**Hand-over after the visit to the pressing plant**

The plant loads hot-trimmed castings into presses and stacks them on pallets. Two people with a hoist do it now, and they can't keep pace. They want a floor-standing six-axis robot arm. Other plants have asked for the same, so we plan 120 a year.

**Work**
- Lifts 130 kg, gripper included, with its centre up to 150 mm beyond the tool flange.
- Reaches 2.4 m from the base's turning axis to the tool flange.
- Works all the way round, with no dead sector. The wrist bends at least 110 degrees each way.
- At least 75 degrees a second on the three main axes and 150 on the wrist axes.
- Two shifts a day, at 10 to 40 °C, in dust and splashed coolant. Drives and joints to IP65.

**Fits**
- Floor plates are already laid: twelve M20 anchors on an 885 mm circle, and two 20 mm dowels on that circle at 15 and 105 degrees.
- Arm aside, everything that turns stays within 800 mm of the turning axis. A guarded conveyor runs past.
- The hall's lift truck carries 1650 kg.
- Grippers fit ISO 9409-1-125-6-M10.
- The cabinet exists: 400 V three-phase for the drives, 24 V for brakes, one power and one feedback plug, both size 24B.

**Safety (ISO 10218-1)**
- The load stays up when power fails.
- The three main axes have mechanical stops that catch the loaded arm at full speed and reach.
- A trapped person can be freed with the drives dead, one axis at a time.

**Cost**
- Works cost of 28,000 euros or less for the arm, without cabinet.

## Design

## What 130 kg at full stretch asks

I set axis 2 at 350 mm ahead of axis 1 and 850 mm up. Two links of 1050 mm and a wrist of 225 mm follow, so the flange reaches 350 + 1050 + 1050 + 225 = 2675 mm.

The worst case is the arm stretched level. The load alone puts 130 × 9.81 × 2.475 = 3.2 kN m on axis 2. With the arm's own weight I estimate 6.7 kN m. The other hard cases are a full-speed overrun and a power failure in that same position.

## Carrying the arm's weight, and other main choices

| Question | Options | Decision |
|---|---|---|
| Weight on axis 2 | Motor alone; counterweight; gas-loaded cylinder | Cylinder. Alone, the motor would need 6700 / (171 × 0.8) = 49 N m with the arm level. A counterweight giving 4.3 kN m at 0.9 m weighs 490 kg and breaks the 1650 kg limit |
| Elbow drive | Parallel link from the shoulder; motor at the elbow | Motor at the elbow. A link has no lever where its crank lines up with the lower arm, and any sweep over 180° passes that point. Mine is 245° |
| Axis 1 stop | Fixed stop; dragged dog | Dog. A fixed stop keeps the travel under 360° and leaves a dead sector |
| Wrist | Fork; single cheek | Single cheek. A second one would stand where the axis 6 motor swings |
| Structure | Welded steel; sand castings; die castings | Sand castings. At 120 a year, dies don't pay, and a weldment needs jigs and stress relief before the same milling |

The balancer has a 63 mm bore and a 32 mm rod, so 23.1 cm² pulls. With the arm level, 118 bar × 23.1 cm² × 158 mm gives 4.3 kN m. It has no lever when the arm is upright, where the motor carries a level forearm's 2.7 kN m alone. The oil works against nitrogen in a 2 litre accumulator. A pressure switch opens the stop circuit below 60 bar, and a disc bursts at 250 bar.

## Six drives from two motors

The cost aim decides this: three motors of 27 N m and three of 7 N m cover all axes. Each reducer passes on about 80%.

| Axis | Static need, kN m | Motor through gearing, rated | Reducer rating |
|---|---|---|---|
| 1 | acceleration only | 3.42 | 4.9 |
| 2 | 6.7 − 4.3 = 2.4 stretched level; about 2.8 leaning back, forearm level | 3.69 | 6.0 |
| 3 | about 2.7 | 3.05 | 3.14 |
| 4 | about 0.52 | 0.68 | 1.18 |
| 5 | about 0.52 | 0.62 | 0.78 |
| 6 | acceleration only | 0.44 | 0.78 |

The motors can give 2.5 times their rating for a moment. That exceeds the reducers' ratings, so the drives' current limits have to be set to the reducers' permitted peaks; the model still lists 2.5 times.

- **Axes 1 and 4** have hollow reducers with a spur stage beside them, so cables pass through the middle.
- **Axis 2** holds the foot at both ends: the reducer on the right, a 120 mm spherical roller bearing on the left. The balancer pulls between the two.
- **Axis 3** has its motor inside the lower arm's round head.
- **Axis 5** has its motor in the forearm. Mitre gears turn the drive across and a 25 mm toothed belt takes it to the reducer. At the motor's peak the belt pulls 17.5 N m / 22.3 mm = 785 N; it is good for 1000 N.
- **Axis 6** has its motor 84 mm off the tool axis, with two equal gears of 42 teeth.

## Stopping a loaded arm

What gives way is soft and screwed on, to spare the castings; their stress is still to be worked out.

- **Axis 1:** a lug drags a dog 16° either way along a curved channel. At 187° an aluminium tube on the dog meets the channel's end. It has to take an estimated 3.4 kJ, which is 50 kN over 68 mm.
- **Axis 2:** a soft aluminium cup at each end takes 1.85 kJ in 18 mm, about 103 kN on average.
- **Axis 3:** two polyurethane buffers, 63 mm across and 63 high, stand on flat seats under the arm's head. One takes 0.94 kJ in 25 mm, and the castings meet at about 27 mm. But at 115 °/s the load brings ½ × 130 × 2.86² = 0.53 kJ, the rotor about 0.2 and the weight 0.28: 1.0 kJ before the forearm's own mass. A stronger buffer or a lower speed has to be settled before release.

Every motor has a spring-applied brake. On axis 2 it holds 60 × 171 = 10.3 kN m, 1.5 times the level arm with no oil in the balancer. Six buttons on the pedestal's socket plate release the brakes singly, fed with 24 V through a small board behind that plate. That 24 V comes from the cabinet and dies with the mains. So each robot needs a battery pack of 24 V and 2 Ah on a size 24B plug, which isn't in the model yet and is to hang on its charger beside the cabinet. With the main switch off, it goes on the power socket in place of the cabinet's plug and feeds the buttons alone. The largest brake draws 1.3 A, so the pack can hold it open for 2 / 1.3 = 1.5 hours. Axes 2 to 5 can sink when released, and without a load the balancer can lift axis 2, so arm and load have to be secured both ways first.

## Iron below the elbow, aluminium beyond it

One kilogram at the wrist costs axis 2 about 21 N m, so every casting from the elbow outward is aluminium. Below that, stiffness matters more. The lower arm is a box 230 mm deep with 9 mm walls front and back; halfway up, 6.7 kN m would put only about 10 MPa into it.

| Pieces | Material | Process and what it asks |
|---|---|---|
| Pedestal | Grey iron | Sand cast, milled; 1° draft, stock on machined faces |
| Carousel, foot, lower arm | Ductile iron | Sand cast, milled; reducer seats of axis 2, and both drive seats of axis 3, ground |
| Drum cover, elbow housing, axis 4 gear case, forearm, wrist castings | A356 | Sand cast, machined; the drum cover's motor seat ground |
| Sheet covers and skirts | DC01; 5052 at the wrist | Laser cut flat; skirts rolled |
| Spur gears | 16MnCr5 | Hobbed, hardened, ground |
| Trunnion, cable tubes, balancer head and base | C45 | Turned or milled |
| Pins, cross shaft, output flange, stop dog | 42CrMo4 | Turned or milled |
| Balancer piston; tube | Cast iron; S355 | Turned |
| Crush tubes; crush cups | 6063-T6; 1050-H14 | Turned |
| Valve block | 6061-T6 | Milled and drilled |

Motors, reducers, bearings, seals, belt, mitre gears, accumulator, conduits and connectors are bought.

The output flange carries the ISO pattern. A removable plate with two rails sits on it.

## Cables and hose through moving joints

The harness makes a loose half turn in the pedestal, then rises through an 80 mm bore in axis 1. A 54 mm conduit carries the cables of axes 3 to 6 up the lower arm. A 34 mm one crosses the elbow and slides in a holder while a spring reel draws back the slack. Inside, cables pass through hollow axis 4. A separate lead with loose cores passes through the 21 mm bore of axis 5, so it can be changed alone. The balancer's hose hangs in one bow beside the cylinder.

## Building and servicing it

1. Fit the axis 1 reducer, dog and stop cover to the pedestal, and lower the carousel on.
2. Bolt foot and lower arm together and crane them in from the front and above.
3. Push in the axis 2 reducer from the right and the trunnion from the left, then close the drum and add its motor.
4. Pin in the balancer without pressure.
5. Hang on the elbow, then the axis 4 drive, forearm and wrist.
6. Draw in the harness, grease, charge the balancer and set each axis's zero with a gauge in two reamed holes.

Grease plugs serve every gear room, which two shifts call for; some lie behind a screwed cover or skirt.

## Check against the brief

| Target | Verdict |
|---|---|
| 130 kg, 150 mm out | Static torque suffices on every axis; structure and fatigue to be tested |
| Reach 2.4 m | Met: 2675 mm |
| No dead sector; wrist 110° | Met: ±185°; ±123° |
| 75 and 150 °/s | Met by gearing: slowest 88 and 170 °/s, motors within their speed limits; cycle time to be tested |
| Two shifts, 10 to 40 °C | Not shown: life of reducers and belt to be worked out for the plant's cycle, motor heat to be tested |
| IP65 | Motors are IP65; joints have lip seals; the belt cover, and the two lids of the tilting body that opens into it, still need gaskets; to be tested |
| Floor plate, tool flange, cabinet | Met in hole patterns and socket sizes; the sockets' pin layout is still to be agreed |
| 800 mm swing | Met: about 711 mm, at the drum cover's rim |
| 1650 kg | Met: 1480 kg; the floor flange has threads for fork shoes |
| Holds on power failure | Brake torque suffices on every axis; to be tested |
| Stops | Axes 1 and 2 sized by calculation; axis 3 open until its buffer or speed is changed; to be tested |
| Freeing a person | Six buttons release the brakes singly; when the mains fails, they need the battery pack, still to be added, which would last 1.5 hours on the largest brake; to be tested |
| 28,000 euros | Not costed; two motor sizes, sand castings and flat covers serve it |

Weak spots I accept or still have to settle:
- Changing an axis 1 crush tube means lifting the carousel.
- Axis 3 has little torque to spare; its mean over a working cycle must be worked out before release.
- With no oil in the balancer, the held arm puts 6.7 kN m on the axis 2 reducer, which is rated at 6.0. Before release its maker must confirm that it bears this at a standstill, and the brake's 10.3 kN m for a moment; if not, a larger one has to go in, at a cost in weight and money.
- A fast lift cools the gas and weakens the balancer for a while.
- Repeatability has no target here and must be measured.

design.py (build123d, millimetres) builds the pieces and their assembly, and ends with product, the parts list, where each made piece names the folder of its shop programs. Its other words: bodies: what moves as one, the first standing still; joins: how the copies of a body hold; joints: a tree, each at 0 in the pose drawn; stops: copies that meet at the end of a range; loops: pins that close a linkage; couples: gears, screws, belts and cables; followers: pushed along until they touch; cables: drawn only; order: each copy with the way it comes from, and how far; show: about six seconds of the product at work; stands: false if it is held, hung or bolted down; mounted: what a wall, door or bench holds; pushed: stays until it is moved on; carries: the load of its use; yearly: how many are made in a year; spec: the ratings, loads, sizes and flows of such a product; drives: what moves each axis; tools: tool points with their payload; tolerances: datums, sizes and fits that matter, by piece. Part 1 of 6:

FILE: design.py
import cmath
import math
from functools import cache
from typing import NamedTuple

from build123d import *


# ---------------------------------------------------------------- Axes and pose
SHOULDER_AHEAD, SHOULDER_HEIGHT = 350, 850
ARM_LENGTH, FOREARM_LENGTH, WRIST_LENGTH = 1050, 1050, 225
LEAN, BEND, ROLL, TILT, TURN = 7, 9.5, 68, 42, -98

# ---------------------------------------------------------------- Shop standards
PITCH = {3: 0.5, 4: 0.7, 5: 0.8, 6: 1, 8: 1.25, 10: 1.5, 12: 1.75, 16: 2, 20: 2.5}
CLEARANCE = {3: 3.4, 4: 4.5, 5: 5.5, 6: 6.6, 8: 9, 10: 11, 12: 13.5, 16: 17.5}
COUNTERBORE = {4: 8, 5: 10, 6: 11, 8: 15, 10: 18, 12: 20, 16: 26}
CAP_HEAD = {3: 5.5, 4: 7, 5: 8.5, 6: 10, 8: 13, 10: 16, 12: 18, 16: 24}  # ISO 4762
BUTTON_HEAD = {3: (5.7, 1.65), 4: (7.6, 2.2), 5: (9.5, 2.75), 6: (10.5, 3.3), 8: (14, 4.4)}  # ISO 7380
WASHER, SPOT_FACE = (10.5, 20, 2), {5: 11, 10: 22, 16: 30}  # ISO 7089 for M10; across a screw's seat in a casting
KEYS = {19: (6, 2.5, 2.8), 32: (10, 3, 3.3), 40: (12, 3, 3.3)}  # DIN 6885 by shaft: width, height over the shaft, depth in the hub
LEAD_IN, BACKLASH, DRAFT, PRESS = 1, 0.12, 1, 0.02
HUB_PLAY, PILOT_PLAY, GLUE_GAP, MILLED_PLAY, COVER_PLAY = 0.02, 0.04, 0.06, 0.1, 0.3
SHEET, PLATE, THICK_PLATE, HEAVY_PLATE = 2, 3, 4, 12
CLOCKING_DOWEL, MASTERING_HOLE = (8, 16), (6, 8)  # across, long
DOWEL_ROOM = 0.5  # at each end of a pin that is shut in between two blind holes
DIAMOND_LAND, DIAMOND_SLOPE = {8: 1.6, 16: 3.5}, 30  # of a diamond pin: each land's width; its flats, in degrees off the line through the lands
SET_SCREW, CLINCH_NUT, HOLE_PLUG, PLUG_THREAD = (5, 8), (8.7, 0.9, 11, 4), (9, 8, 10.5), (10, 1)  # clinch nut: shank, body; plug: hole, length, free size
FLIP = Rot(0, 180, 0)
UP = (Align.CENTER, Align.CENTER, Align.MIN)
CUT = Mode.SUBTRACT


def facing(way, x=0, y=0, z=0):
    """A place whose z points along one axis of its link."""
    u, w = {"+x": ((0, 1, 0), (1, 0, 0)), "-x": ((0, -1, 0), (-1, 0, 0)), "+y": ((-1, 0, 0), (0, 1, 0)),
            "-y": ((1, 0, 0), (0, -1, 0)), "+z": ((1, 0, 0), (0, 0, 1)), "-z": ((-1, 0, 0), (0, 0, -1))}[way]
    return Location(Plane(origin=(x, y, z), x_dir=u, z_dir=w))


def up(z):
    return Pos(0, 0, z)


def polar(radius, angle):
    return radius * math.cos(math.radians(angle)), radius * math.sin(math.radians(angle))


def circle_of(count, diameter, start=None):
    start = 180 / count if start is None else start
    return tuple(polar(diameter / 2, start + k * 360 / count) for k in range(count))


def corners_of(width, height):
    return tuple((u * width / 2, v * height / 2) for u, v in ((1, 1), (-1, 1), (-1, -1), (1, -1)))


def inset(corners, by):
    """The corners of an anticlockwise outline, moved inward."""
    moved = []
    for a, b, c in zip(corners[-1:] + corners[:-1], corners, corners[1:] + corners[:1]):
        n, m = (Vector(p[1] - q[1], q[0] - p[0]).normalized() for p, q in ((a, b), (b, c)))
        shift = (n + m) * (by / (1 + n.dot(m)))
        moved.append((round(b[0] + shift.X), round(b[1] + shift.Y)))
    return tuple(moved)


def radial(radius, angle, z):
    return Rot(0, 0, angle) * facing("+x", radius, 0, z)


class Holes(NamedTuple):
    """Like holes. Each place is a mouth, with z out of the metal; a counterbore (d, height) stands above the mouth."""
    places: tuple
    d: float
    depth: float
    kind: str = "drilled"  # or "tapped", "reamed"
    through: bool = True
    counterbore: tuple = ()
    fine: float = 0

    @property
    def pitch(self):
        return self.fine or PITCH[self.d]

    @property
    def core(self):
        return {"tapped": lambda: round(self.d - self.pitch + 0.01, 1), "reamed": lambda: self.d - 0.2, "drilled": lambda: self.d}[self.kind]()

    @property
    def drill_depth(self):
        return self.depth + (2 * self.pitch if self.kind == "tapped" and not self.through else 0)


def holes_at(at, spots, d, depth, kind="drilled", through=True, **more):
    return Holes(tuple(at * Pos(u, v) for u, v in spots), d, depth, kind, through, **more)


def plug_holes(at, spots, depth):
    return holes_at(at, spots, PLUG_THREAD[0], depth, "tapped", fine=PLUG_THREAD[1])


def dowel_hole(at):
    """Takes half of a dowel that clocks two links; the dowel is shut in between two such holes."""
    return Holes((at,), CLOCKING_DOWEL[0], CLOCKING_DOWEL[1] / 2 + DOWEL_ROOM, "reamed", False)


def mastering_hole(at):
    """Each joint has two, one on each link. A gauge with two pins drops in only at the axis's zero, from which the resolver then counts."""
    return Holes((at,), *MASTERING_HOLE, "reamed", False)


class Bolting(NamedTuple):
    """Screws that hold a piece of thickness grip on a face. at is that face, with z toward the heads."""
    size: int
    length: int
    grip: float
    spots: tuple
    at: Location = Location()
    sunk: float = 0
    button: bool = False
    spot_faced: bool = False
    washer: float = 0  # its thickness

    def on(self, at):
        return self._replace(at=at * self.at)

    @property
    def seats(self):
        return tuple(self.at * Pos(u, v, self.grip + self.washer) for u, v in self.spots)

    @property
    def clearance(self):
        recess = ((SPOT_FACE if self.spot_faced else COUNTERBORE)[self.size], self.sunk) if self.sunk else ()
        return holes_at(self.at * up(self.grip), self.spots, CLEARANCE[self.size], self.grip, counterbore=recess)

    @property
    def threads(self):
        return holes_at(self.at, self.spots, self.size, math.ceil(self.length - self.grip - self.washer + 1.5 * PITCH[self.size]), "tapped", False)

    def threads_through(self, wall):
        return holes_at(self.at, self.spots, self.size, wall, "tapped")


class Seat(NamedTuple):
    """A bored seat with a lead-in. at is its mouth, with z out of the metal."""
    at: Location
    d: float
    depth: float
    floor: bool = True
    lead_in: float = LEAD_IN


def pilot_seat(at, d, depth, floor=True):
    """The seat of a bought pilot. Over 100 it is milled, not bored, and so has more play."""
    return Seat(at, d + MILLED_PLAY * (d > 100), depth, floor)


class CableTube(NamedTuple):
    """Keeps the cables off a reducer's running input. Its head is glued into a seat, which also shuts the grease in."""
    outside: float
    bore: float
    length: float
    head: tuple  # across, long


class Crusher(NamedTuple):
    """A cup of soft metal that ends an overrun by yielding, and is then renewed. One screw through its floor holds it."""
    outside: float
    bore: float
    length: float
    tip: float  # chamfer, from which the yielding starts


CRUSHER_SCREW = Bolting(8, 20, 8, ((0, 0),))


class Reducer(NamedTuple):
    """A cycloidal unit. Its output face is z = 0, and the case's flange lies between the two heights of "shoulder"."""
    name: str
    pilot: float
    flange: float
    length: float
    shoulder: tuple
    output: float
    bore: float
    case_screws: tuple  # size, places
    output_screws: tuple
    through_grip: float  # 0: the output is tapped
    nose: float  # where the case starts
    race: float  # section of a main bearing
    ratio: float
    grams: tuple  # case, output, input, each main bearing, seal
    input_play: float = 0.06  # on a diameter; an input that rides on its motor's shaft has more, and no bearing of its own


class Motor(NamedTuple):
    """An AC servo motor with an IEC flange at z = 0 and its shaft toward -z."""
    name: str
    torque: float  # rated, N m
    side: float
    length: float
    flange: float
    pilot: tuple
    screws: tuple  # size, bolt circle
    shaft: tuple
    bearings: tuple  # bore, outside, width, height of each
    stator: tuple  # outside, bore, from, to
    brake: tuple  # outside, from, to
    resolver: tuple
    tail: tuple  # round rear cap: across, length
    plug: tuple  # across, half the pitch, height on the motor
    grams: tuple  # housing, stator, rotor, front and rear bearing, brake, resolver


# ---------------------------------------------------------------- Bought drives
MAIN_MOTOR = Motor("AC servo motor 190 mm 400 V 5.6 kW 27 N m, to 3500 rpm, IP65, with shaft seal, resolver and 24 V brake of 60 N m", 27, 190, 200, 16, (180, 4), (12, 215), (32, 58),
                   ((35, 72, 17, 0), (30, 62, 16, 124)), (172, 100, 22, 120), (160, 143, 172), (52, 176, 194), (150, 10), (28, 17, 100), (8400, 10500, 5200, 290, 200, 3800, 250))
WRIST_MOTOR = Motor("AC servo motor 100 mm 400 V 2.2 kW 7 N m, to 4500 rpm, IP65, with shaft seal, resolver and 24 V brake of 9 N m", 7, 100, 160, 10, (95, 3), (8, 115), (19, 32),
                    ((25, 47, 12, 0), (15, 32, 9, 103)), (88, 50, 16, 99), (70, 114, 136), (37, 140, 156), (76, 22), (18, 10, 100), (1550, 2300, 1050, 70, 30, 520, 110))
REDUCER_1 = Reducer("hollow cycloidal reducer 540 mm, 37.3:1, 4900 N m", 480, 540, 170, (32, 62), 420, 130,
                    (16, circle_of(12, 510)), (16, tuple(polar(185, a) for a in range(135, 406, 30))), 0, 12, 24, 37.3, (50000, 125000, 16000, 4700, 200))
REDUCER_2 = Reducer("cycloidal reducer 440 mm, 171:1, 6000 N m", 380, 440, 140, (50, 80), 320, 60, (12, circle_of(16, 410)), (16, circle_of(12, 260)), 110, 21, 24, 171, (28000, 64000, 1900, 3600, 150), 1)
REDUCER_3 = Reducer("cycloidal reducer 325 mm, 141:1, 3136 N m", 284, 325, 125, (16, 38), 240, 56, (10, circle_of(16, 304)), (16, circle_of(12, 148)), 0, 10, 18, 141, (13000, 29000, 2300, 1500, 80), 1)
REDUCER_4 = Reducer("hollow cycloidal reducer 250 mm, 36.75:1, 1176 N m", 200, 250, 75, (15, 35), 164, 66, (8, circle_of(12, 226)), (10, circle_of(12, 130)), 0, 10, 14, 36.75, (5400, 7600, 3000, 650, 40))
WRIST_REDUCER = Reducer("cycloidal reducer 190 mm, 81:1, 784 N m", 160, 190, 64, (28, 42), 130, 35, (6, circle_of(12, 175)), (10, circle_of(12, 100)), 42, 8, 12, 81, (2900, 4200, 460, 360, 20))
SHIELD, SHIELD_GAP = 8, 4  # end shield of a reducer's case
REDUCERS = dict(enumerate((REDUCER_1, REDUCER_2, REDUCER_3, REDUCER_4, WRIST_REDUCER, WRIST_REDUCER), 1))
RUN, END_PLAY = 0.06, 0.1  # play on a diameter and along a shaft


def case_screws(reducer, at, length, from_input=False, extra=0):
    size, spots = reducer.case_screws
    front, back = reducer.shoulder
    return Bolting(size, length, back - front + extra, spots, at * (up(front) if from_input else up(back) * FLIP))


def output_screws(reducer, at, length, grip=0, sunk=0, washer=0):
    size, spots = reducer.output_screws
    return Bolting(size, length, reducer.through_grip or grip, spots, at if reducer.through_grip else at * FLIP, sunk, washer=washer)


def motor_screws(motor, at, length):
    return Bolting(motor.screws[0], length, motor.flange, circle_of(4, motor.screws[1]), at)


def motor_seat(motor, at, ground=False):
    """It is ground in line with the reducer's seat where the motor's shaft carries the reducer's input."""
    return (Seat if ground else pilot_seat)(at, motor.pilot[0], motor.pilot[1] + 1)


# ---------------------------------------------------------------- Frames of the links
ARM = Pos(0, -SHOULDER_AHEAD, SHOULDER_HEIGHT) * Rot(LEAN, 0, 0)
ELBOW = ARM * up(ARM_LENGTH) * Rot(BEND, 0, 0)
FOREARM = ELBOW * Rot(0, ROLL, 0)
WRIST = FOREARM * Pos(0, -FOREARM_LENGTH, 0)
TILTED = WRIST * Rot(TILT, 0, 0)
TOOL = TILTED * Rot(0, TURN, 0) * facing("-y", y=-WRIST_LENGTH)


def on_shoulder(way, x):
    return facing(way, x, -SHOULDER_AHEAD, SHOULDER_HEIGHT)


def leaning(lean):
    return ARM * Rot(lean - LEAN, 0, 0)


# ---------------------------------------------------------------- Pedestal
FLOOR_R, FLOOR_T, FLOOR_HOLE_R = 465, 20, 310
PEDESTAL_R, PEDESTAL_H, PEDESTAL_WALL = 370.5, 355, (346, 364)
BANDS = (80, 305)  # the skirts lie on the wall below and above these heights
DECK_Z, DECK_T, SEAT_RING_R, SEAT_RING_T = 303, 20, 273, 40
WINDOWS, WINDOW_SIZE, WINDOW_Z = (0, 180, 290), (220, 140), 180
ANCHOR_CIRCLE = 885
ANCHORS = holes_at(up(FLOOR_T), circle_of(12, ANCHOR_CIRCLE, 0), 22, FLOOR_T)
FLOOR_DOWELS = holes_at(up(FLOOR_T), (polar(ANCHOR_CIRCLE / 2, 15), polar(ANCHOR_CIRCLE / 2, 105)), 20, FLOOR_T, "reamed")  # locate the robot on its base plate
FORK_THREADS = holes_at(up(FLOOR_T), tuple(polar(420, a + k) for a in (0, 180) for k in (-45, 38)), 20, FLOOR_T, "tapped")  # M20 for the two fork shoes that carry the whole robot
PEDESTAL_DRAINS = holes_at(up(DECK_Z), tuple(polar(302, a) for a in (0, 60, 120, 180, 200, 340)), 9, DECK_T)  # hold it for milling, and then drain the deck
SKIRT_Z, SEAM, SEAM_GAP = (21, PEDESTAL_H), -120, 0.1
LONG_SKIRT, SHORT_SKIRT = (SEAM + SEAM_GAP, 64), (116, 360 + SEAM - SEAM_GAP)  # rear ends
SKIRT_ROWS, SEAM_ROWS = (58, 331), (135, 262)
LONG_SKIRT_SCREWS = (*((a, z) for a in (SEAM + 1.5, -90, -30, 60) for z in SKIRT_ROWS), *((SEAM + 1.5, z) for z in SEAM_ROWS))
SHORT_SKIRT_SCREWS = tuple((a, z) for a in (120, 210, 360 + SEAM - 2) for z in SKIRT_ROWS)
SKIRT_SCREWS = {spot: Bolting(6, 10, SHEET, ((0, 0),), radial(PEDESTAL_R, *spot), button=True) for spot in LONG_SKIRT_SCREWS + SHORT_SKIRT_SCREWS}
WEEP_SPOT, WEEP_D = (SEAM + 1.5, 36), 12  # at the foot of the seam
SOCKET_BOX, SOCKET_RIM, SOCKET_AT = (300, 230), 22, facing("+y", y=384, z=170)  # leaves the rear anchor free from above
SOCKET_PLATE_SCREWS = Bolting(6, 12, THICK_PLATE, (*corners_of(276, 206), (0, 103), (0, -103)), button=True)
SOCKET_SPOTS, SOCKET_CUT_OUT, SOCKET_HOLES = ((-85, 0), (-25, 0)), (36, 112), (32, 130)  # size 24B bulkhead housings
SOCKET_SCREWS = Bolting(4, 10, 5, tuple((u + a, v + b) for u, v in SOCKET_SPOTS for a, b in corners_of(*SOCKET_HOLES)), up(THICK_PLATE))
BUTTON_SPOTS, BUTTON_HOLE = tuple((22 + 18 * k, 72) for k in range(6)), 7.2
BOARD_SIZE, BOARD_HOLES, BOARD_T, BOARD_SPOT, STANDOFF = (110, 80), corners_of(100, 70), 1.6, (66, -20), (4.2, 12)
EARTH_AT = Rot(0, 0, 60) * Pos(324, 0, FLOOR_T) * Rot(0, 0, -90)  # on a spot of the casting that is left bare
EARTH_SCREW = Bolting(6, 12, 1, ((0, 0),), EARTH_AT)
BOARD_AT = SOCKET_AT * Pos(*BOARD_SPOT, THICK_PLATE - STANDOFF[1]) * FLIP
BOARD_SCREWS = Bolting(3, 6, BOARD_T, BOARD_HOLES)
BOARD_PLUGS = ((42, -5), (0, 30))  # harness, buttons

# ---------------------------------------------------------------- Stop of axis 1
# A lug under the carousel drags a dog along a curved channel, so that the axis can pass the half turn either way. At 187 a crush tube on the dog meets the channel's end.
# Stretched out with its load at 100 degrees a second, the robot brings 3.4 kJ with its rotor. The tube folds at 50 kN and takes that in 68 mm, or 12 degrees.
# Its first peak of 75 kN puts 185 MPa into the finger, and lifts the cover by 27 kN between four of its screws.
STOP_R, STOP_TOP, STOP_PAD = 322, 342, (276, 61, 272)  # pad: inner radius, degrees to each side, underside
STOP_NOTCH = (64, 338)  # in the wall, for the cover: degrees to each side, floor
CHANNEL, FOLD_ROOM = 52, (50, 62, 11)  # wide and deep; at each end: long, wide, corner
DOG, DOG_FINGER, DOG_TRAVEL = (28, 51.6, 51.5), (9, 30, 382), 16  # degrees long, wide, high; finger: degrees long, wide, its top over the floor; degrees each way
CRUSH_TUBE, CRUSH_TUBE_R = Crusher(40, 34, 118, 1.5), 320
CRUSH_TUBE_ARC = DOG[0] / 2 + math.degrees(math.atan(CRUSH_TUBE.length / 2 / CRUSH_TUBE_R))  # to its middle
CRUSH_TUBES_AT = tuple(Rot(0, 0, side * CRUSH_TUBE_ARC) * facing(way, -side * CRUSH_TUBE.length / 2, -CRUSH_TUBE_R, CHANNEL / 2) for side, way in ((1, "+x"), (-1, "-x")))
CHANNEL_AT, STOP_COVER_AT = up(STOP_TOP - CHANNEL), up(STOP_TOP)
STOP_COVER_SCREWS = Bolting(10, 30, HEAVY_PLATE, tuple(polar(r, side * a - 90) for r in (286, 359) for a in (5, 17, 36, 56) for side in (-1, 1)))
STOP_LUG, DOG_WAY = (9, 40), (274, 372)  # lug: degrees long, wide; radii between which the finger and the cover's screws pass

# ---------------------------------------------------------------- Axis 1 drive
OUTPUT_1_Z, MOTOR_1_Z, MOTOR_1_ANGLE = 368, 432, 60
MODULE_1, PINION_1_TEETH, WHEEL_1_TEETH, GEAR_1_WIDTH = 2.5, 24, 104, 24
MOTOR_1_OFF = MODULE_1 * (PINION_1_TEETH + WHEEL_1_TEETH) / 2
TOWARD_MOTOR_1 = Rot(0, 0, MOTOR_1_ANGLE - 90)
REDUCER_1_AT = up(OUTPUT_1_Z) * TOWARD_MOTOR_1 * FLIP
MOTOR_1_AT = TOWARD_MOTOR_1 * Pos(0, MOTOR_1_OFF, MOTOR_1_Z) * Rot(0, 0, 90)
SEAT_1_Z = OUTPUT_1_Z - REDUCER_1.shoulder[1]
CASE_1_SEAT = pilot_seat(up(SEAT_1_Z), REDUCER_1.pilot, 14, floor=False)
CASE_1_SCREWS = case_screws(REDUCER_1, REDUCER_1_AT, 55)
OUTPUT_1_SCREWS = output_screws(REDUCER_1, REDUCER_1_AT, 65, grip=40, sunk=3)
MOTOR_1_SCREWS = motor_screws(MAIN_MOTOR, MOTOR_1_AT, 35)
DRAIN_1 = plug_holes(up(REDUCER_1.length), ((-170, 0),), SHIELD)  # at the reducer's lowest point, behind a window
TUBE_1, TUBE_1_SEAL = CableTube(90, 80, 250, (100, 20)), (90, 110, 12)
TUBE_1_WAY, SEAL_BOSS_1 = TUBE_1.outside + 10, (130, 8)  # through the reducer; boss under its end shield: across, high
TUBE_1_SEAT = Seat(up(REDUCER_1.length + SEAL_BOSS_1[1]), *TUBE_1_SEAL[1:])  # the seal between case and tube is the floor of the grease room
MAIN_CABLES, WRIST_CABLES, LOOMS = (12, 8), (8, 6), (22, 16)  # power with brake; resolver with winding sensor
LANES = {"axis 1": (MAIN_CABLES, (0, 24), (1, 0, 0), 15), "axis 2": (MAIN_CABLES, (20, -4), (0.8, 0.6, 0), -42),
         "arm": (LOOMS, (-14, -10), (0.8, -0.6, 0), -15)}  # sizes, place in the tube, side of the power cable, height on the sockets
SWITCH_LANE = (5, (-24, 20), 2)  # lead of the pressure switch: size, place in the tube, height on the feedback socket

# ---------------------------------------------------------------- Carousel
PLATE_Z, PLATE_R, PLATE_FRONT = (362, 410), 400, -350
PLATE_RIM, PLATE_WEB, HUB_R, CHAMBER_R, CHAMBER_TOP, PINION_ROOM = 20, 24, 232, 138, 400, 37
TAIL_X, TAIL_Y = -62, 515
SIDE_X, CHEEK_X, CHEEK_R, CHEEK_RING = (-382, -350), -285, 180, (166, 7)  # raised ring on the cheek: radius, height
SIDE = ((-350, 412), (140, 412), (190, 365), (TAIL_Y, 365), (552, 587), (50, 676), (36, 845), (-50, 940), (-250, 1020), (-522, 1020), (-462, 615), (-390, 573), (-388, 465))
SIDE_RIM, SIDE_POCKET = 24, 14
EDGE_THREAD_X, EDGE_THREAD_Z = -370, (760, 910, 985)  # spare, on the front edge of the side housing
SIDE_LID_AT = facing("-x", SIDE_X[0])
SIDE_LID_SCREWS = Bolting(6, 12, PLATE, tuple((-y, z) for y, z in inset(SIDE, SIDE_RIM / 2)), button=True)
DRUM_X, DRUM_R, DRUM_BORE_R, DRUM_FLOOR_X = (185, 290), 272, 246, 210
DRUM_FLAT = 268  # the casting stands on it upside down
DRUM_LEG = ((-345, 400), (-70, 400), (-110, 735), (-545, 662), (-345, 505))
DRUM_LEG_X = DRUM_X[1] - 4
FRONT_WALL_Y, FRONT_WALL_TOP, FRONT_DECK, WALL = -345, 600, 130, 18
FRONT_COVER, FRONT_OPENING, FRONT_COVER_AT = (350, 150), (284, 84), facing("-y", -85, FRONT_WALL_Y, 508)
FRONT_COVER_SCREWS = Bolting(6, 10, SHEET, corners_of(320, 112), button=True)
GLANDS = ((facing("-y", 205, FRONT_WALL_Y, 485), 25, MAIN_CABLES[0]), (facing("+x", DRUM_LEG_X, -225, 485), 16, MAIN_CABLES[1]))  # place, thread, cable
GLAND_PITCH = 1.5
BRACKET_X, BRACKET_SLOPE, HALF_DEPTH = (-350, -290), 28, 115  # half depth of the lower arm
BUFFER_AT = Pos(sum(BRACKET_X) / 2, -398, 508) * Rot(90 - BRACKET_SLOPE, 0, 0)
BUFFER, BUFFER_PITCH = (38, 30, 8, 12), 56  # across, high, stud, its length; the front pair is met only where the robot stands on a riser, with the forward stop's cup taken out
# Each stop of axis 2 is a crush cup that yields at 90 to 135 kN, and so bears the arm's weight and the drive's peak together (52 kN) without harm.
# At 88 degrees a second the loaded arm brings 1.85 kJ with its rotor and its weight: 18 mm, or 4.6 degrees forward and 3.6 back. The conduit junction would reach the floor at 124.4.
LEAN_LIMITS, LEAN_STOPS, CRUSH_CUP = (-66, 117), (-67, 118), Crusher(36, 18, 58, 1)
HEEL_X, HEEL_TURN, HEEL_R = (129, 181), 22, (222, 246)  # tooth on the foot's flange: its face behind the bottom; radii of the cup and of its tip
STOP_HEEL = ((0, -170), (-75, -160), (-40, -242, 6), (0, -HEEL_R[1]))
FORWARD_STOP_ARM = leaning(LEAN_STOPS[1] + HEEL_TURN)
FORWARD_STOP_AT = FORWARD_STOP_ARM * facing("-y", sum(HEEL_X) / 2, CRUSH_CUP.length, -HEEL_R[0])  # on the drum
FORWARD_BOSS = ((CRUSH_CUP.length, -196), (CRUSH_CUP.length, -247), (95, -247), (130, -226), (130, -185))
BACK_STOP_AT = leaning(LEAN_STOPS[0]) * facing("-y", -318, HALF_DEPTH + CRUSH_CUP.length, 285)  # on the side housing
BACK_BOSS, BACK_RIB = (46, 40), (20, 436)  # wide, deep; the rib leads the blow down into the plate
CRUSH_CUPS_AT = (BACK_STOP_AT, FORWARD_STOP_AT)
HARNESS_SPOT, HARNESS_WAY = (-285, 500), 70
CONDUIT_ELBOW_SCREWS = Bolting(6, 16, 8, corners_of(86, 86), Pos(-HARNESS_SPOT[0], HARNESS_SPOT[1], PLATE))
LID_CAP_SPOTS, BLANKING_CAP = ((220, 959), (197, 922), (-497, 550)), (40, 24, 25, 11)  # head across, high; neck across, long
CAP_FLANGE, CAP_FLANGE_TURN = (42, 4), 58  # the upper two have a square flange: side, thickness
SHELF_X, SHELF_Y, SHELF_Z = -223, (270, 490), 590

# ---------------------------------------------------------------- Axis 2 drive and support
OUTPUT_2_X, MOTOR_2_X = 165, 327
REDUCER_2_AT, MOTOR_2_AT = on_shoulder("+x", OUTPUT_2_X), on_shoulder("+x", MOTOR_2_X)
SEAT_2_X = OUTPUT_2_X + REDUCER_2.shoulder[0]
CASE_2_SEAT = Seat(on_shoulder("+x", SEAT_2_X), REDUCER_2.pilot, 14, floor=False)
CASE_2_SCREWS = case_screws(REDUCER_2, REDUCER_2_AT, 45, from_input=True)
DRUM_COVER_R, DRUM_COVER_T, DRUM_COVER_WEB, DRUM_SPIGOT = 276, 50, 19, (498, 6)
DRUM_COVER_AT = on_shoulder("+x", DRUM_X[1])
DRUM_REGISTER = Seat(DRUM_COVER_AT, DRUM_SPIGOT[0], DRUM_SPIGOT[1] + 2)
DRUM_COVER_SCREWS = Bolting(8, 55, 41, circle_of(8, 523), sunk=9)
MOTOR_2_ON_COVER = up(MOTOR_2_X - DRUM_X[1])
MOTOR_2_SCREWS = motor_screws(MAIN_MOTOR, MOTOR_2_ON_COVER, 35)
DRUM_PLUGS = plug_holes(up(MOTOR_2_X - DRUM_X[1] - 3), ((0, 185), (0, -185), (185, 0), (-185, 0)), DRUM_COVER_WEB - 3)  # grease
SUPPORT_BEARING, SUPPORT_SEAL = (120, 180, 46), (135, 165, 12)  # 23024 and its lip seal
SUPPORT_X, SUPPORT_BOSS_R = -352, 116
CAP_R, CAP_T, CAP_SPIGOT, CAP_HOLLOW, FLOAT = 114, 12, 7, 3, 1  # the outer ring floats each way
SUPPORT_DEPTH = CAP_SPIGOT + SUPPORT_BEARING[2] + 2 * FLOAT
SUPPORT_SEATS = (Seat(on_shoulder("-x", SUPPORT_X), SUPPORT_BEARING[1] + PILOT_PLAY, SUPPORT_DEPTH), Seat(on_shoulder("-x", SUPPORT_X + SUPPORT_DEPTH), *SUPPORT_SEAL[1:], floor=False))
CAP_SCREWS = Bolting(8, 25, CAP_T, circle_of(6, 206))
CAP_PLUGS = plug_holes(up(CAP_T), ((0, 74), (0, -74)), CAP_T - CAP_HOLLOW)  # grease in and out
TRUNNION_X, TRUNNION_LENGTH = -264, 80
TRUNNION_SCREWS = Bolting(12, 85, 66, circle_of(6, 86), sunk=14)
RETAINER_R, RETAINER_SCREWS = 66, Bolting(6, 12, THICK_PLATE, circle_of(3, 40), button=True)

# ---------------------------------------------------------------- Foot of the lower arm
FOOT_X, FOOT_TOP, FOOT_FLANGE_X, FOOT_FLANGE_R = (-186, 125), 185, 183, 195
FOOT_BOTTOM, FOOT_ROUND, LEDGE_X, LEDGE_T = -150, 85, -222, 22
SLOT_X, SLOT_WIDTH, SLOT_TOP, SLOT_BACK = tuple(-128 + 70 * k for k in range(4)), 42, 65, 82
CRANK_X, CRANK_R, CRANK_BOSS_R, NECK_R, NECK_FLAT = -78, 160, 42, 81, 44
BAR_X, BAR_Y, BAR_Z = 103, -148, (-140, 112)
BAR_THREADS = holes_at(facing("-x", BAR_X), ((134, 70), (134, -35)), 8, 14, "tapped", False)
FOOT_HUB_X, FOOT_HUB_R, FOOT_ROOM = -270, 100, 64
FOOT_SEATS = (Seat(facing("+x", FOOT_FLANGE_X), REDUCER_2.output, FOOT_FLANGE_X - OUTPUT_2_X), Seat(facing("-x", FOOT_HUB_X), SUPPORT_SEAL[0], TRUNNION_X - FOOT_HUB_X))
OUTPUT_2_SCREWS = output_screws(REDUCER_2, facing("+x", OUTPUT_2_X), 130)
ARM_SCREWS = Bolting(16, 140, FOOT_TOP - SLOT_TOP - 2, tuple((-x, y) for x in SLOT_X for y in (-98, 98)), facing("-z", z=FOOT_TOP), sunk=2, spot_faced=True)
ARM_DOWELS, ARM_DOWEL = ((-165, -97), (47, 97)), (16, 40)  # a round one and a diamond pin

# ---------------------------------------------------------------- Balancer
# The accumulator takes 85 bar of nitrogen; the oil side is evacuated, and filled to 92 bar with the arm upright. On the rod side's 23 cm2 that gives
# 4.3 kN m with the arm level (118 bar), of the 6.7 that it weighs with the payload; 180 bar is the most, at the forward stop when hot.
# A fast lift cools the gas, and takes a sound balancer down to 71 bar at 10 C. Under 60 bar a pressure switch opens the stop circuit.
# The brake, 60 N m x 171 = 10.3 kN m, then holds the level arm 1.5 times with no oil at all.
BALANCER_BAR = 180
PIVOT = (500, 540)
PIVOT_DROP = math.degrees(math.atan2(SHOULDER_HEIGHT - PIVOT[1], PIVOT[0] + SHOULDER_AHEAD))
CRANK = polar(CRANK_R, -PIVOT_DROP)  # in line with the pivot when the arm is upright
CRANK_PIN = (ARM * Pos(SLOT_X[0], *CRANK)).position
BALANCER_LINE = CRANK_PIN - Vector(SLOT_X[0], *PIVOT)
BALANCER = Location(Plane(origin=(SLOT_X[0], *PIVOT), x_dir=(1, 0, 0), z_dir=BALANCER_LINE))
PIN_D, PIN_HEAD, PIN_GRIP, LUG_R = 25, (56, 6), CRANK_X - FOOT_X[0], 40
PIN_SCREWS = Bolting(6, 16, PIN_HEAD[1], circle_of(2, 42, 90))  # keep a pin in, and make the bush the place that turns
BLOCK_SIDE, BASE_Z, EYE_R, EYE_WIDTH, BUSH_D = 90, (44, 78), 30, 35, 32
FORK_WIDTH, FORK_PAD_D = EYE_WIDTH + 1, 50  # between the milled pads of a fork
BORE, TUBE_D, TUBE_OUTSIDE, TUBE_LENGTH, TUBE_SUNK, HEAD_T, ROD_D, PISTON_T = 63, 78, 80, 375, 8, 70, 32, 48
TIE_RODS, TIE_ROD, TIE_ROD_SUNK = corners_of(68, 68), (12, 465), 18  # 55 N m each: 100 kN against the oil's 59, and 150 MPa on the tube's end
HEAD_Z = BASE_Z[1] + TUBE_LENGTH - 2 * TUBE_SUNK
ROD_END, ROD_THREAD, ROD_LENGTH = 94, (24, 2, 34), 528  # eye to face; thread, pitch, length; shoulder to shoulder
PORT, HOSE_THREAD, ROD_SEAL, WIPER = (14, 1.5), (18, 1.5), (32, 40, 6.3), (32, 42, 5)
ROD_BUSH, BUSH_FLANGE = (32, 40, 16), (46, 4)
VALVE_BLOCK, VALVE_BLOCK_AT = (110, 200, 85), Pos(-282, 380, SHELF_Z)
VALVE_SCREWS = Bolting(8, 90, 76, corners_of(86, 176), sunk=9)
ACCUMULATOR, ACCUMULATOR_SPOT, ACCUMULATOR_THREAD = (172, 235), (20, -55), (22, 1.5)

# ---------------------------------------------------------------- Lower arm and axis 3
ARM_LEFT, ARM_ROUND, ARM_WALL, ARM_SOLE = -345, 8, 9, 30
ARM_STEP_Z = 798  # the box steps in below the saddle's front seat, which leaves the buffer a flat face and room to bulge
ARM_OUTLINE = ((LEDGE_X, FOOT_TOP), (FOOT_X[1], FOOT_TOP), (FOOT_X[1], 245), (-87, 496), (-107, 778), (-132, ARM_STEP_Z), (-182, ARM_STEP_Z), (-182, 1000),
               (ARM_LEFT, 1000), (ARM_LEFT, 262), (LEDGE_X - 8, 258))
DUCT_Z, DUCT_X, DUCT_Y = (272, 880), (-472, -442), (-HALF_DEPTH, 65)
DUCT_LIP, DUCT_REAR_FOOT = (22, 11, 12), 400  # wide, thick under the cover, round; the rear wall is cut back to pass the side housing
DUCT_SLOPE = math.degrees(math.atan2(DUCT_X[1] - DUCT_X[0], DUCT_Z[1] - DUCT_Z[0]))
DUCT_COVER, DUCT_COVER_AT = (DUCT_Y[1] - DUCT_Y[0] - 2 * DUCT_LIP[0] - 2, 606), Pos(sum(DUCT_X) / 2, sum(DUCT_Y) / 2, sum(DUCT_Z) / 2) * Rot(0, DUCT_SLOPE, 0) * facing("-x")
DUCT_SCREWS, DUCT_LUG_T = Bolting(6, 12, SHEET, corners_of(96, 510), button=True), 10
DUCT_WEB_Z, DUCT_WEB_SPOTS = 560, ((-375, 33), (-425, 33))
ARM_WINDOW = (690, 90, 130)  # height, width, length; core opening
HEAD_R, HEAD_X, HEAD_MOUTH_R, NECK_X, NECK_3_R = 205, -182, 180, -102, 140
HEAD_PAD = (-272, -200, 35, 210)  # from, to, half width, top
LIFTING_BOSS_AT, LIFTING_BOSS = Pos(-250, 0, ARM_LENGTH + HEAD_PAD[3]), (36, 32)  # M12 for the eye by which foot and lower arm are craned in
# Axis 3 ends on two polyurethane buffers, screwed to a saddle under the head, which two faces of the elbow housing strike squarely.
# At 115 degrees a second the loaded forearm brings 0.6 kJ, and 0.94 with its rotor and weight: 25 mm or 6 degrees, at 75 kN. The castings would meet at 136.5.
LIMITS_3, STOPS_3 = (-116, 129), (-117, 130)  # from stretched
ELBOW_BUFFER, ELBOW_BUFFER_X, ELBOW_BUFFER_R = (63, 63, 12, 20), -139, 236  # across, high, stud, its length
STRIKER, STRIKER_R, STRIKER_STEP, STRIKER_WALL = 12, (188, 278), 32, 18  # degrees off the forearm; from, to
ELBOW_BUFFERS_AT = tuple(up(ARM_LENGTH) * Rot(stop + side * STRIKER, 0, 0) * facing(way, ELBOW_BUFFER_X, -side * ELBOW_BUFFER[1], ELBOW_BUFFER_R)
                         for stop, side, way in zip(STOPS_3, (-1, 1), ("-y", "+y")))
SADDLE_HALF, SADDLE_R, SADDLE_Z = 32, 200, 755  # to each side of a buffer, round the axis, foot
SADDLE_CORE = (-62, 98, 835)  # front, rear, roof
HEAD_COVER_AT, HEAD_COVER_T = facing("-x", ARM_LEFT, 0, ARM_LENGTH), 4
HEAD_COVER_SCREWS = Bolting(6, 16, HEAD_COVER_T, circle_of(8, 386))
OUTPUT_3_X, MOTOR_3_X = -108, -142
REDUCER_3_AT, MOTOR_3_AT = facing("+x", OUTPUT_3_X), facing("-x", MOTOR_3_X, 0, ARM_LENGTH)
OUTPUT_3_SEAT = Seat(facing("+x", NECK_X, 0, ARM_LENGTH), REDUCER_3.output, NECK_X - OUTPUT_3_X)
OUTPUT_3_SCREWS = output_screws(REDUCER_3, up(ARM_LENGTH) * REDUCER_3_AT, 35, grip=13, sunk=21)
MOTOR_3_SCREWS = motor_screws(MAIN_MOTOR, MOTOR_3_AT, 35)
MOTOR_3_SEAT = motor_seat(MAIN_MOTOR, MOTOR_3_AT, ground=True)
GREASE_WAY_3 = (107, 8)  # behind the axis, across: from a plug beside the motor through the reducer's output
FILL_3 = plug_holes(MOTOR_3_AT, ((-GREASE_WAY_3[0], 0),), OUTPUT_3_X - MOTOR_3_X)
DRAIN_3 = plug_holes(up(REDUCER_3.length), ((0, -110),), SHIELD)  # behind the elbow's rear cover
JUNCTION_AT = facing("-y", -320, -208, 1090)
JUNCTION_SCREWS, JUNCTION_WAY, JUNCTION_SLOT = Bolting(6, 16, 8, ((0, 32), (0, -32)), JUNCTION_AT), 25, (30, 46)  # the slot passes a motor plug
FLANK_BUFFER_AT = Pos(72, 0, 318) * Rot(0, 50, 0)
CONDUIT_D, SMALL_CONDUIT_D = 54, 34

# ---------------------------------------------------------------- Elbow housing and axis 4
ELBOW_R, ELBOW_Y, ELBOW_WALL, ELBOW_FLANGE_T = 182, (-335, 205), 10, 30
FLANK_X, FLANK_APEX = -96, -176  # relief for the lower arm
COLLAR_R, COLLAR_X, COLLAR_BORE_R = 190, (-177, -45), 180
TOP_PAD = (-50, 35, -60, 135, 198)  # milled flat, for the eye bolt and an extra load
DRAIN_AT = facing("-z", -12, 0, -189)
SEAT_3_X = OUTPUT_3_X + REDUCER_3.shoulder[1]
CASE_3_SEAT = pilot_seat(facing("-x", SEAT_3_X), REDUCER_3.pilot, COLLAR_X[1] - SEAT_3_X, floor=False)
CASE_3_SCREWS = case_screws(REDUCER_3, REDUCER_3_AT, 40)
REAR_COVER_AT, REAR_COVER_R, REAR_OPENING_R = facing("+y", 44, ELBOW_Y[1]), 126, 106  # a driver reaches the axis 4 motor
REAR_COVER_SCREWS = Bolting(6, 10, SHEET, circle_of(6, 232), button=True)
ENTRY_AT, ENTRY_D = facing("+x", 187, -55), 36
ENTRY_SCREWS = Bolting(6, 25, 8, corners_of(56, 56), ENTRY_AT)
EYE_BOLT_AT, CLAMP_AT = Pos(10, 72, TOP_PAD[4]), Pos(20, -300, 187)
RETRACTOR_AT = Rot(0, -20, 0) * facing("+x", 187, 152)
RETRACTOR_SCREWS, RETRACTOR = Bolting(6, 16, 5, ((22, -24), (-22, -24)), button=True), (70, 30, 14)  # reel: across, high, its offset from the pad's middle
CONDUIT_COLLAR_AT, COLLAR_EYE = RETRACTOR_AT * facing("+x", -24, 77, 18), 28
RING_R, RING_RIM, RING_FACE_R, RING_Y, RING_SPIGOT, RING_RECESS = 185, 16, 156, -385, (316, 5), 270
RING_AT = facing("-y", y=ELBOW_Y[0])
RING_REGISTER = Seat(RING_AT, RING_SPIGOT[0], RING_SPIGOT[1] + 1)
RING_CIRCLE = 343
RING_SCREWS, RING_DOWEL_AT = Bolting(8, 30, 12, circle_of(12, RING_CIRCLE), RING_AT, sunk=36), RING_AT * Pos(0, RING_CIRCLE / 2)
OUTPUT_4_Y, MOTOR_4_Y, GEAR_4_Y = -375, -258, -296
WRIST_MODULE, PINION_4_TEETH, WHEEL_4_TEETH, WRIST_GEAR_WIDTH = 2, 22, 74, 20
MOTOR_4_OFF = WRIST_MODULE * (PINION_4_TEETH + WHEEL_4_TEETH) / 2
REDUCER_4_AT, MOTOR_4_AT = facing("+y", y=OUTPUT_4_Y), facing("+y", MOTOR_4_OFF, MOTOR_4_Y)
SEAT_4_Y = OUTPUT_4_Y + REDUCER_4.shoulder[1]
CASE_4_SCREWS = case_screws(REDUCER_4, REDUCER_4_AT, 35)
MOTOR_4_SCREWS = motor_screws(WRIST_MOTOR, MOTOR_4_AT, 25)  # the inner two reach the grease room, and are set with thread sealant
ROOT_SEAL, TUBE_4_SEAL, TUBE_4 = (250, RING_RECESS, 10), (45, 60, 8), CableTube(45, 39, 147, (52, 12))
GEAR_CASE_4_SEATS = (Seat(facing("-y", y=RING_Y), RING_RECESS, SEAT_4_Y - RING_Y), pilot_seat(facing("-y", y=SEAT_4_Y), REDUCER_4.pilot, 41),
                     Seat(facing("-y", y=SEAT_4_Y + 41), 156, 25, lead_in=0))
GEAR_CASE_4_CLAMPS = holes_at(facing("-y", y=RING_Y), tuple(polar(145, a) for a in (48, 180, -48)), HOLE_PLUG[0], ELBOW_Y[0] + RING_SPIGOT[1] - RING_Y)  # plugged after milling
GEAR_CASE_4_PLUGS = plug_holes(facing("+y", 28, MOTOR_4_Y), ((0, 58), (0, -58)), 16)  # grease
MOTOR_4_BOSS_R, PINION_4_ROOM = 55, (62, 38)  # the boss is the wall of the motor's seat; the room opens into the reducer's seat
GEAR_CASE_4_REAR_SEATS = (motor_seat(WRIST_MOTOR, MOTOR_4_AT), Seat(MOTOR_4_AT * up(-4), *PINION_4_ROOM, lead_in=0), Seat(facing("+y", y=MOTOR_4_Y), TUBE_4_SEAL[1], 8),
                          Seat(facing("+y", y=MOTOR_4_Y - 8), 50, 8, floor=False, lead_in=0))

# ---------------------------------------------------------------- Forearm tube
NECK_Y, NECK_R5, NECK_FLANGE_T, NECK_SPIGOT = 222, 118, 16, (180, 6)  # the neck counts from axis 5
FOREARM_R, FOREARM_WALL, ROOT_T = 128, 9, 20
FOREARM_END = NECK_Y - FOREARM_LENGTH
ROOT_DOWEL_R, ROOT_PAD = 65, (52, 78, 6)  # turned ring under the washers: radii, height
OUTPUT_4_SCREWS = output_screws(REDUCER_4, REDUCER_4_AT, 45, grip=ROOT_T + ROOT_PAD[2], washer=WASHER[2])
WEAR_SLEEVE = (ROOT_SEAL[0] - 1, ROOT_SEAL[0], 16)  # the hard track of the forearm's seal
NECK_ANGLES, NECK_CIRCLE_R = (66, 90, 126, 158), 103
NECK_SCREWS = Bolting(10, 40, NECK_FLANGE_T, tuple(polar(NECK_CIRCLE_R, s * a) for a in NECK_ANGLES for s in (1, -1)), facing("-y", y=NECK_Y), sunk=2, spot_faced=True, washer=WASHER[2])
NECK_DOWEL_AT = facing("+y", -NECK_CIRCLE_R, NECK_Y)

# ---------------------------------------------------------------- Wrist housing and axis 5
THROAT_R, SWING, SCOOP_PLAY = 110, 124, 2.5
SPINE_X, SPINE_HALF, SPINE_FOOT = -116, 24, -72
CHEEK_5_X, CHEEK_5_R, CHEEK_5_HALF = (55, 118), 106, 52
CHEEK_5_FLANK = ((50, CHEEK_5_R, 60), (170, CHEEK_5_HALF, 20))  # leads the hand's load from the ring into the neck; its two ends, each with its round
SPINE_LID, SPINE_LID_AT = (92, 2 * SPINE_HALF), facing("-x", SPINE_X, 158)
SPINE_LID_SCREWS = Bolting(4, 10, SHEET, corners_of(76, 37), button=True)
OUTPUT_5_X, CROSS_SHAFT_Y, CABLE_WAY = 48, 175, 21  # the way and the tube pass a motor plug
CABLE_5_X, CABLE_5_Y, CABLE_5_Z, TUBE_5 = -70, 125, -7, CableTube(24, 21, 110, (32, 8))
TUBE_5_SEAL, INPUT_5_SEAL, CROSS_SHAFT_SEAL, PULLEY_SEAT = (24, 30, 4), (45, 58, 7), (25, 37, 7), 40  # three lip seals keep the grease off the belt
REDUCER_5_AT, MOTOR_5_AT = facing("+x", OUTPUT_5_X), facing("+y", y=NECK_Y + NECK_SPIGOT[1])
SEAT_5_X = OUTPUT_5_X + WRIST_REDUCER.shoulder[0]
CASE_5_SCREWS = case_screws(WRIST_REDUCER, REDUCER_5_AT, 25, from_input=True)
OUTPUT_5_SCREWS = output_screws(WRIST_REDUCER, REDUCER_5_AT, 60)
MOTOR_5_SCREWS = motor_screws(WRIST_MOTOR, MOTOR_5_AT, 25)
INPUT_COVER_AT, INPUT_COVER_R, INPUT_COVER_LIP = REDUCER_5_AT * up(WRIST_REDUCER.length), 84, 4  # shuts the reducer's screw holes

INPUT_COVER_SCREWS = Bolting(4, 14, INPUT_5_SEAL[2], circle_of(6, 136), button=True)
INPUT_COVER_PLUGS = plug_holes(up(INPUT_COVER_SCREWS.grip) * Rot(0, 0, TILT), WRIST_REDUCER.output_screws[1][1::6], INPUT_COVER_SCREWS.grip)  # grease, over two of those holes
MITRE_PLUGS = Holes(tuple(Rot(0, angle, 0) * facing("+x", NECK_R5 - 3, 186) for angle in (45, -45)), PLUG_THREAD[0], 11, "tapped", False, fine=PLUG_THREAD[1])  # grease in and out
MITRE, MITRE_HUB = (2.5, 20, 11, 45), (40, 37)  # module, teeth, face, apex to the back; hub across, apex to the set screw
SHIMS, KEYED_SHIMS = (19.1, 26, 5), 30  # behind each mitre gear, picked to set the backlash
CARTRIDGE_D, CARTRIDGE_FLANGE, CARTRIDGE_X, SHAFT_BEARING = 56, (76, 6), (50, 106), (20, 42, 12)  # 6004
CARTRIDGE_AT = facing("+x", CARTRIDGE_X[1], CROSS_SHAFT_Y)
CARTRIDGE_SCREWS = Bolting(4, 14, CARTRIDGE_FLANGE[1], circle_of(4, 68))
CHEEK_SEATS = (Seat(facing("+x", CHEEK_5_X[1]), WRIST_REDUCER.flange + 2, CHEEK_5_X[1] - SEAT_5_X, lead_in=0), pilot_seat(facing("+x", SEAT_5_X), WRIST_REDUCER.pilot, SEAT_5_X - CHEEK_5_X[0], floor=False),
               Seat(facing("+x", CHEEK_5_X[1], CROSS_SHAFT_Y), CARTRIDGE_FLANGE[0] + 1, CHEEK_5_X[1] - CARTRIDGE_X[1], lead_in=0), Seat(CARTRIDGE_AT, CARTRIDGE_D, 30, floor=False))
BELT_PITCH, BELT_WIDTH, BELT_BACK, PULLEY_TEETH, PULLEY_X, PULLEY_WIDTH = 5, 25, 1.7, (28, 40), 120, 30  # HTD 5M, good for 1000 N against the motor's peak of 785
TENSIONER_SPOT, ROLLER, TENSIONER_HUB, THROW = (104, 23), (30, 28), 18, 2.5  # takes up 1.2 of the belt's 525 each way
TENSIONER_AT = facing("+x", CHEEK_5_X[1], *TENSIONER_SPOT)
TENSIONER_SCREW = Bolting(6, 45, 35, ((THROW, 0),))
SPACER, BRIDGE_GROMMET = (4.5, 8, 35), (CABLE_WAY, 25, 2)  # grommet: neck, whose hole passes a plug; flange; thickness of a flange
BRIDGE_AT = facing("+x", CHEEK_5_X[1] + SPACER[2])  # carries the hand's lead over pulley and belt
BRIDGE_OUTLINE = ((-16, -20), (110, -20), (110, 4), (40, 4), (16, 16), (-16, 16))
BRIDGE_SCREWS = Bolting(4, 45, SHEET + SPACER[2], ((103, -14), (103, -2)), facing("+x", CHEEK_5_X[1]), button=True)
# The hand's lead has six power cores (U, V, W, earth, two for the brake) and four screened pairs (the resolver's excitation, sine and cosine; the winding sensor).
CORES, BUNDLES, BUNDLE_GAP = ((2, 6, 2.1), (3, 4, 2.2)), (6.4, 7.5), 2  # size of a core or pair, how many, their circle's radius; across each bundle; between the two
LEAD_PLATE_FOOT = facing("+y", CABLE_5_X, NECK_Y + NECK_SPIGOT[1], CABLE_5_Z)  # holds the sockets of the hand's lead behind the neck
LEAD_PLATE_AT, LEAD_PLATE = LEAD_PLATE_FOOT * up(SPACER[2]), ((-16, -42), (-4, -42), (12, -23), (12, 23), (-4, 42), (-16, 42))
LEAD_PLATE_SCREWS = BRIDGE_SCREWS._replace(spots=((-10, 36), (-10, -36)), at=LEAD_PLATE_FOOT)
LEAD_SOCKET_SPOTS, LEAD_SOCKET_THREAD, LEAD_SOCKET_TAIL, LEAD_NUT = ((0, 14), (0, -14)), (16, 1, 7), 8, (19, 3)  # thread, pitch, length; nut across flats, high
BELT_COVER_T, BELT_COVER_SUNK, HUMP_H, HUMP_R, HUMP_WALL = 7, 1.5, 61, 48, 5
BELT_COVER_AT = facing("+x", CHEEK_5_X[1])
BELT_COVER_DISC = (INPUT_COVER_R + 3, 6)  # room for the input cover: radius, height
BELT_COVER_SCREWS = Bolting(5, 16, BELT_COVER_T - BELT_COVER_SUNK, (*(polar(101, a) for a in (40, 110, 180, 250, 320)), (215, 44), (215, -44)), sunk=BELT_COVER_SUNK, spot_faced=True)

# ---------------------------------------------------------------- Tilting body and axis 6
BOX_X, BOX_HALF, BOX_Y, BOX_CLIP, BOX_WALL = (-151, 52), 59, (-77, 92), 16, 5
BARREL_R, BARREL_X, JAW_HALF, TILT_FLOOR_X, CABLE_ROOM_HALF = 74, -70, 70, 19, 42
BOX_LID_AT, BOX_OPENING = facing("-x", BOX_X[0]), (130, 84)
BOX_LID_SCREWS = Bolting(4, 10, PLATE, (*((u, v) for u in (68, 10, -50) for v in (-50, 50)), (-84, 28), (-84, -28), (70, 0)), button=True)
MOTOR_6_ROOM_X = (-138, -29)  # the cored walls stand 4 clear of the motor
PLUG_LID_AT, PLUG_LID, HAND_HOLE = facing("+y", -7, BOX_Y[1]), (66, 84), (50, 56)  # two fingers reach the motor's plugs
PLUG_LID_SCREWS = Bolting(4, 10, SHEET, corners_of(30, 70), button=True)
TILT_SEAT = pilot_seat(facing("+x", BOX_X[1]), WRIST_REDUCER.output, BOX_X[1] - OUTPUT_5_X)
TUBE_5_X = OUTPUT_5_X - TUBE_5.head[1]
TUBE_5_SEATS = (Seat(facing("+x", OUTPUT_5_X), *TUBE_5.head), Seat(facing("+x", TUBE_5_X), TUBE_5.outside + 4, TUBE_5_X - TILT_FLOOR_X, floor=False, lead_in=0))
GEAR_6_TEETH, GEAR_6_HUB, GEAR_6_Y, OUTPUT_6_Y = 42, (40, 10), -111, -193
MOTOR_6_OFF = WRIST_MODULE * GEAR_6_TEETH
REDUCER_6_AT, MOTOR_6_AT = facing("+y", y=OUTPUT_6_Y), facing("+y", -MOTOR_6_OFF, BOX_Y[0]) * Rot(0, 0, 90)
SEAT_6_Y = OUTPUT_6_Y + WRIST_REDUCER.shoulder[1]
NOSE_R, NOSE_Y, BROW_Y, BROW_R, GEAR_CASE_6_WALL = 100, -123, -128, 38, 10
JAW_AT = facing("-y", y=BOX_Y[0])
JAW_SCREWS = Bolting(8, 25, GEAR_CASE_6_WALL, tuple((x, z) for x in (-18, 10, 38) for z in (-55, 55)), JAW_AT)
JAW_DOWELS, JAW_DOWEL, JAW_DOWEL_OUT = ((37, 28), (37, -28)), (8, 16), 6  # shut in between two blind holes
JAW_DOWEL_POSITION = 0.015  # so that both go in; each pair of holes is reamed in one clamping on the mill
GEAR_6_ROOM = (-28, 46, 63, 47)  # from, to, half width, radius round the wheel
CASE_6_SEAT = pilot_seat(facing("-y", y=SEAT_6_Y), WRIST_REDUCER.pilot, 23)  # its floor ties the nose to the jaw
PINION_6_SEAT = Seat(MOTOR_6_AT, WRIST_MOTOR.pilot[0], 36)
GEAR_CASE_6_PLUGS = plug_holes(facing("+z", -MOTOR_6_OFF, -97, BOX_HALF), ((0, 0), (-18, 0)), 17)  # grease
MOTOR_6_SCREWS = motor_screws(WRIST_MOTOR, MOTOR_6_AT, 25)
GUARD_R, GUARD_T, GUARD_ROUND, GUARD_GRIP = 108, 46, 10, 24
GUARD_AT = facing("-y", y=SEAT_6_Y)
CASE_6_SCREWS = case_screws(WRIST_REDUCER, REDUCER_6_AT, 50, extra=GUARD_GRIP)
GUARD_HOLES = holes_at(up(CASE_6_SCREWS.grip), CASE_6_SCREWS.spots, CLEARANCE[6], GUARD_GRIP, counterbore=(COUNTERBORE[6], GUARD_T - CASE_6_SCREWS.grip))

# ---------------------------------------------------------------- Tool flange ISO 9409-1-125-6-M10, and tool plate
FLANGE_D, FLANGE_T, FLANGE_RECESS, FLANGE_PCD, TOOL_DOWEL = 160, 36, (80, 14), 125, (10, 24)
FLANGE_BACK = -WRIST_LENGTH - OUTPUT_6_Y
OUTPUT_6_SCREWS = output_screws(WRIST_REDUCER, up(FLANGE_BACK) * FLIP, 55)
TOOL_PLATE_T, RAIL_H, TOOL_BORE, TOOL_RECESS, TOOL_GROOVE, RAIL_NOTCH = 15, 8, 66, (96, 1.5), (16, 4), (6, 4)
TOOL_PLATE = ((-102, -58), (-82, -90), (12, -90), (84, -53), (104, -48), (110, -34), (110, 34), (104, 48), (84, 53), (12, 90), (-82, 90), (-102, 58))
RAILS_X, CROSS_SLOT = (-82, 86), (30, 8, 7)  # at the end of the groove: long, wide, deep
TOOL_SCREWS = Bolting(10, 16, 4.5, circle_of(6, FLANGE_PCD), sunk=TOOL_PLATE_T - 4.5)
TOOL_DOWEL_SPOT = ((-FLANGE_PCD / 2, 0),)
CENTRING_HEIGHT = 11  # of the plug that centres the plate on the flange's recess

# ---------------------------------------------------------------- Mastering holes
MASTERING = {name: mastering_hole(at) for name, at in {
    "Pedestal": radial(PEDESTAL_R, 70, 335), "Carousel rim": radial(PLATE_R, 70, 386),
    "Drum": facing("+y", 230, DRUM_R + 0.5 - SHOULDER_AHEAD, SHOULDER_HEIGHT), "Foot": facing("+y", 150, FOOT_FLANGE_R),
    "Lower arm": Pos(-212, 0, ARM_LENGTH + HEAD_PAD[3]), "Elbow housing": Pos(-60, 0, COLLAR_R),
    "Axis 4 gear case": facing("+x", RING_R, -342), "Forearm tube": facing("+x", FOREARM_R, 0, 19),
    "Wrist housing": Pos(66, 0, CHEEK_5_R), "Tilting body": Pos(40, 0, BARREL_R),
    "Guard ring": facing("+x", GUARD_R, 0, 12), "Output flange": facing("+x", FLANGE_D / 2, 0, -14),
}.items()}


# ================================================================ Sketches and features
def plane_x(x):
    return Plane.YZ.offset(x)


def plane_y(y):
    return Plane.XZ.offset(-y)


def plane_z(z):
    return Plane.XY.offset(z)


def outline(plane, corners, radius=0):
    """A sketch through corners (u, v) or (u, v, radius)."""
    with BuildSketch(plane) as sketch:
        Polygon(*(c[:2] for c in corners), align=None)
        for c in corners:
            if r := c[2] if len(c) > 2 else radius:
                fillet(sketch.vertices().sort_by_distance((c[0], c[1], 0))[0], r)
    return sketch.sketch


def oblong(plane, width, height, radius=0, centre=(0, 0)):
    return outline(plane, [(centre[0] + u, centre[1] + v) for u, v in corners_of(width, height)], radius)


def disc(plane, radius, centre=(0, 0)):
    with BuildSketch(plane) as sketch:
        with Locations(centre):
            Circle(radius)
    return sketch.sketch


def spin(corners, at=Location(), mode=Mode.ADD):
    """Revolves a section (radius, height) about the z axis of a place."""
    revolve(outline(Plane.XZ, corners).moved(at), Axis(at.position, Plane(at).z_dir), mode=mode)


def barrel(at, d, z0, z1, bore=0, mode=Mode.ADD):
    spin([(bore / 2, z0), (d / 2, z0), (d / 2, z1), (bore / 2, z1)], at, mode)


def block(x0, x1, y0, y1, z0, z1, mode=Mode.ADD, radius=0):
    extrude(oblong(plane_z(z0), x1 - x0, y1 - y0, radius, ((x0 + x1) / 2, (y0 + y1) / 2)), z1 - z0, dir=(0, 0, 1), mode=mode)


def rise(plane, sketch, amount, taper=0, mode=Mode.ADD):
    extrude(sketch, abs(amount), dir=plane.z_dir * math.copysign(1, amount), taper=taper, mode=mode)


def prism(plane, corners, amount, radius=0, taper=0, mode=Mode.ADD):
    rise(plane, outline(plane, corners, radius), amount, taper, mode)


def blend(part, radius):
    """Rounds the inside corners that the last feature made."""
    fillet(part.edges(Select.NEW), radius)


def padded(r, z, stock):
    """The edge of a machined face in a section, with the stock that stands on it."""
    return [(r, z), (r, z + stock)] if stock else [(r, z)]


def drafted(height):
    return abs(height) * math.tan(math.radians(DRAFT))
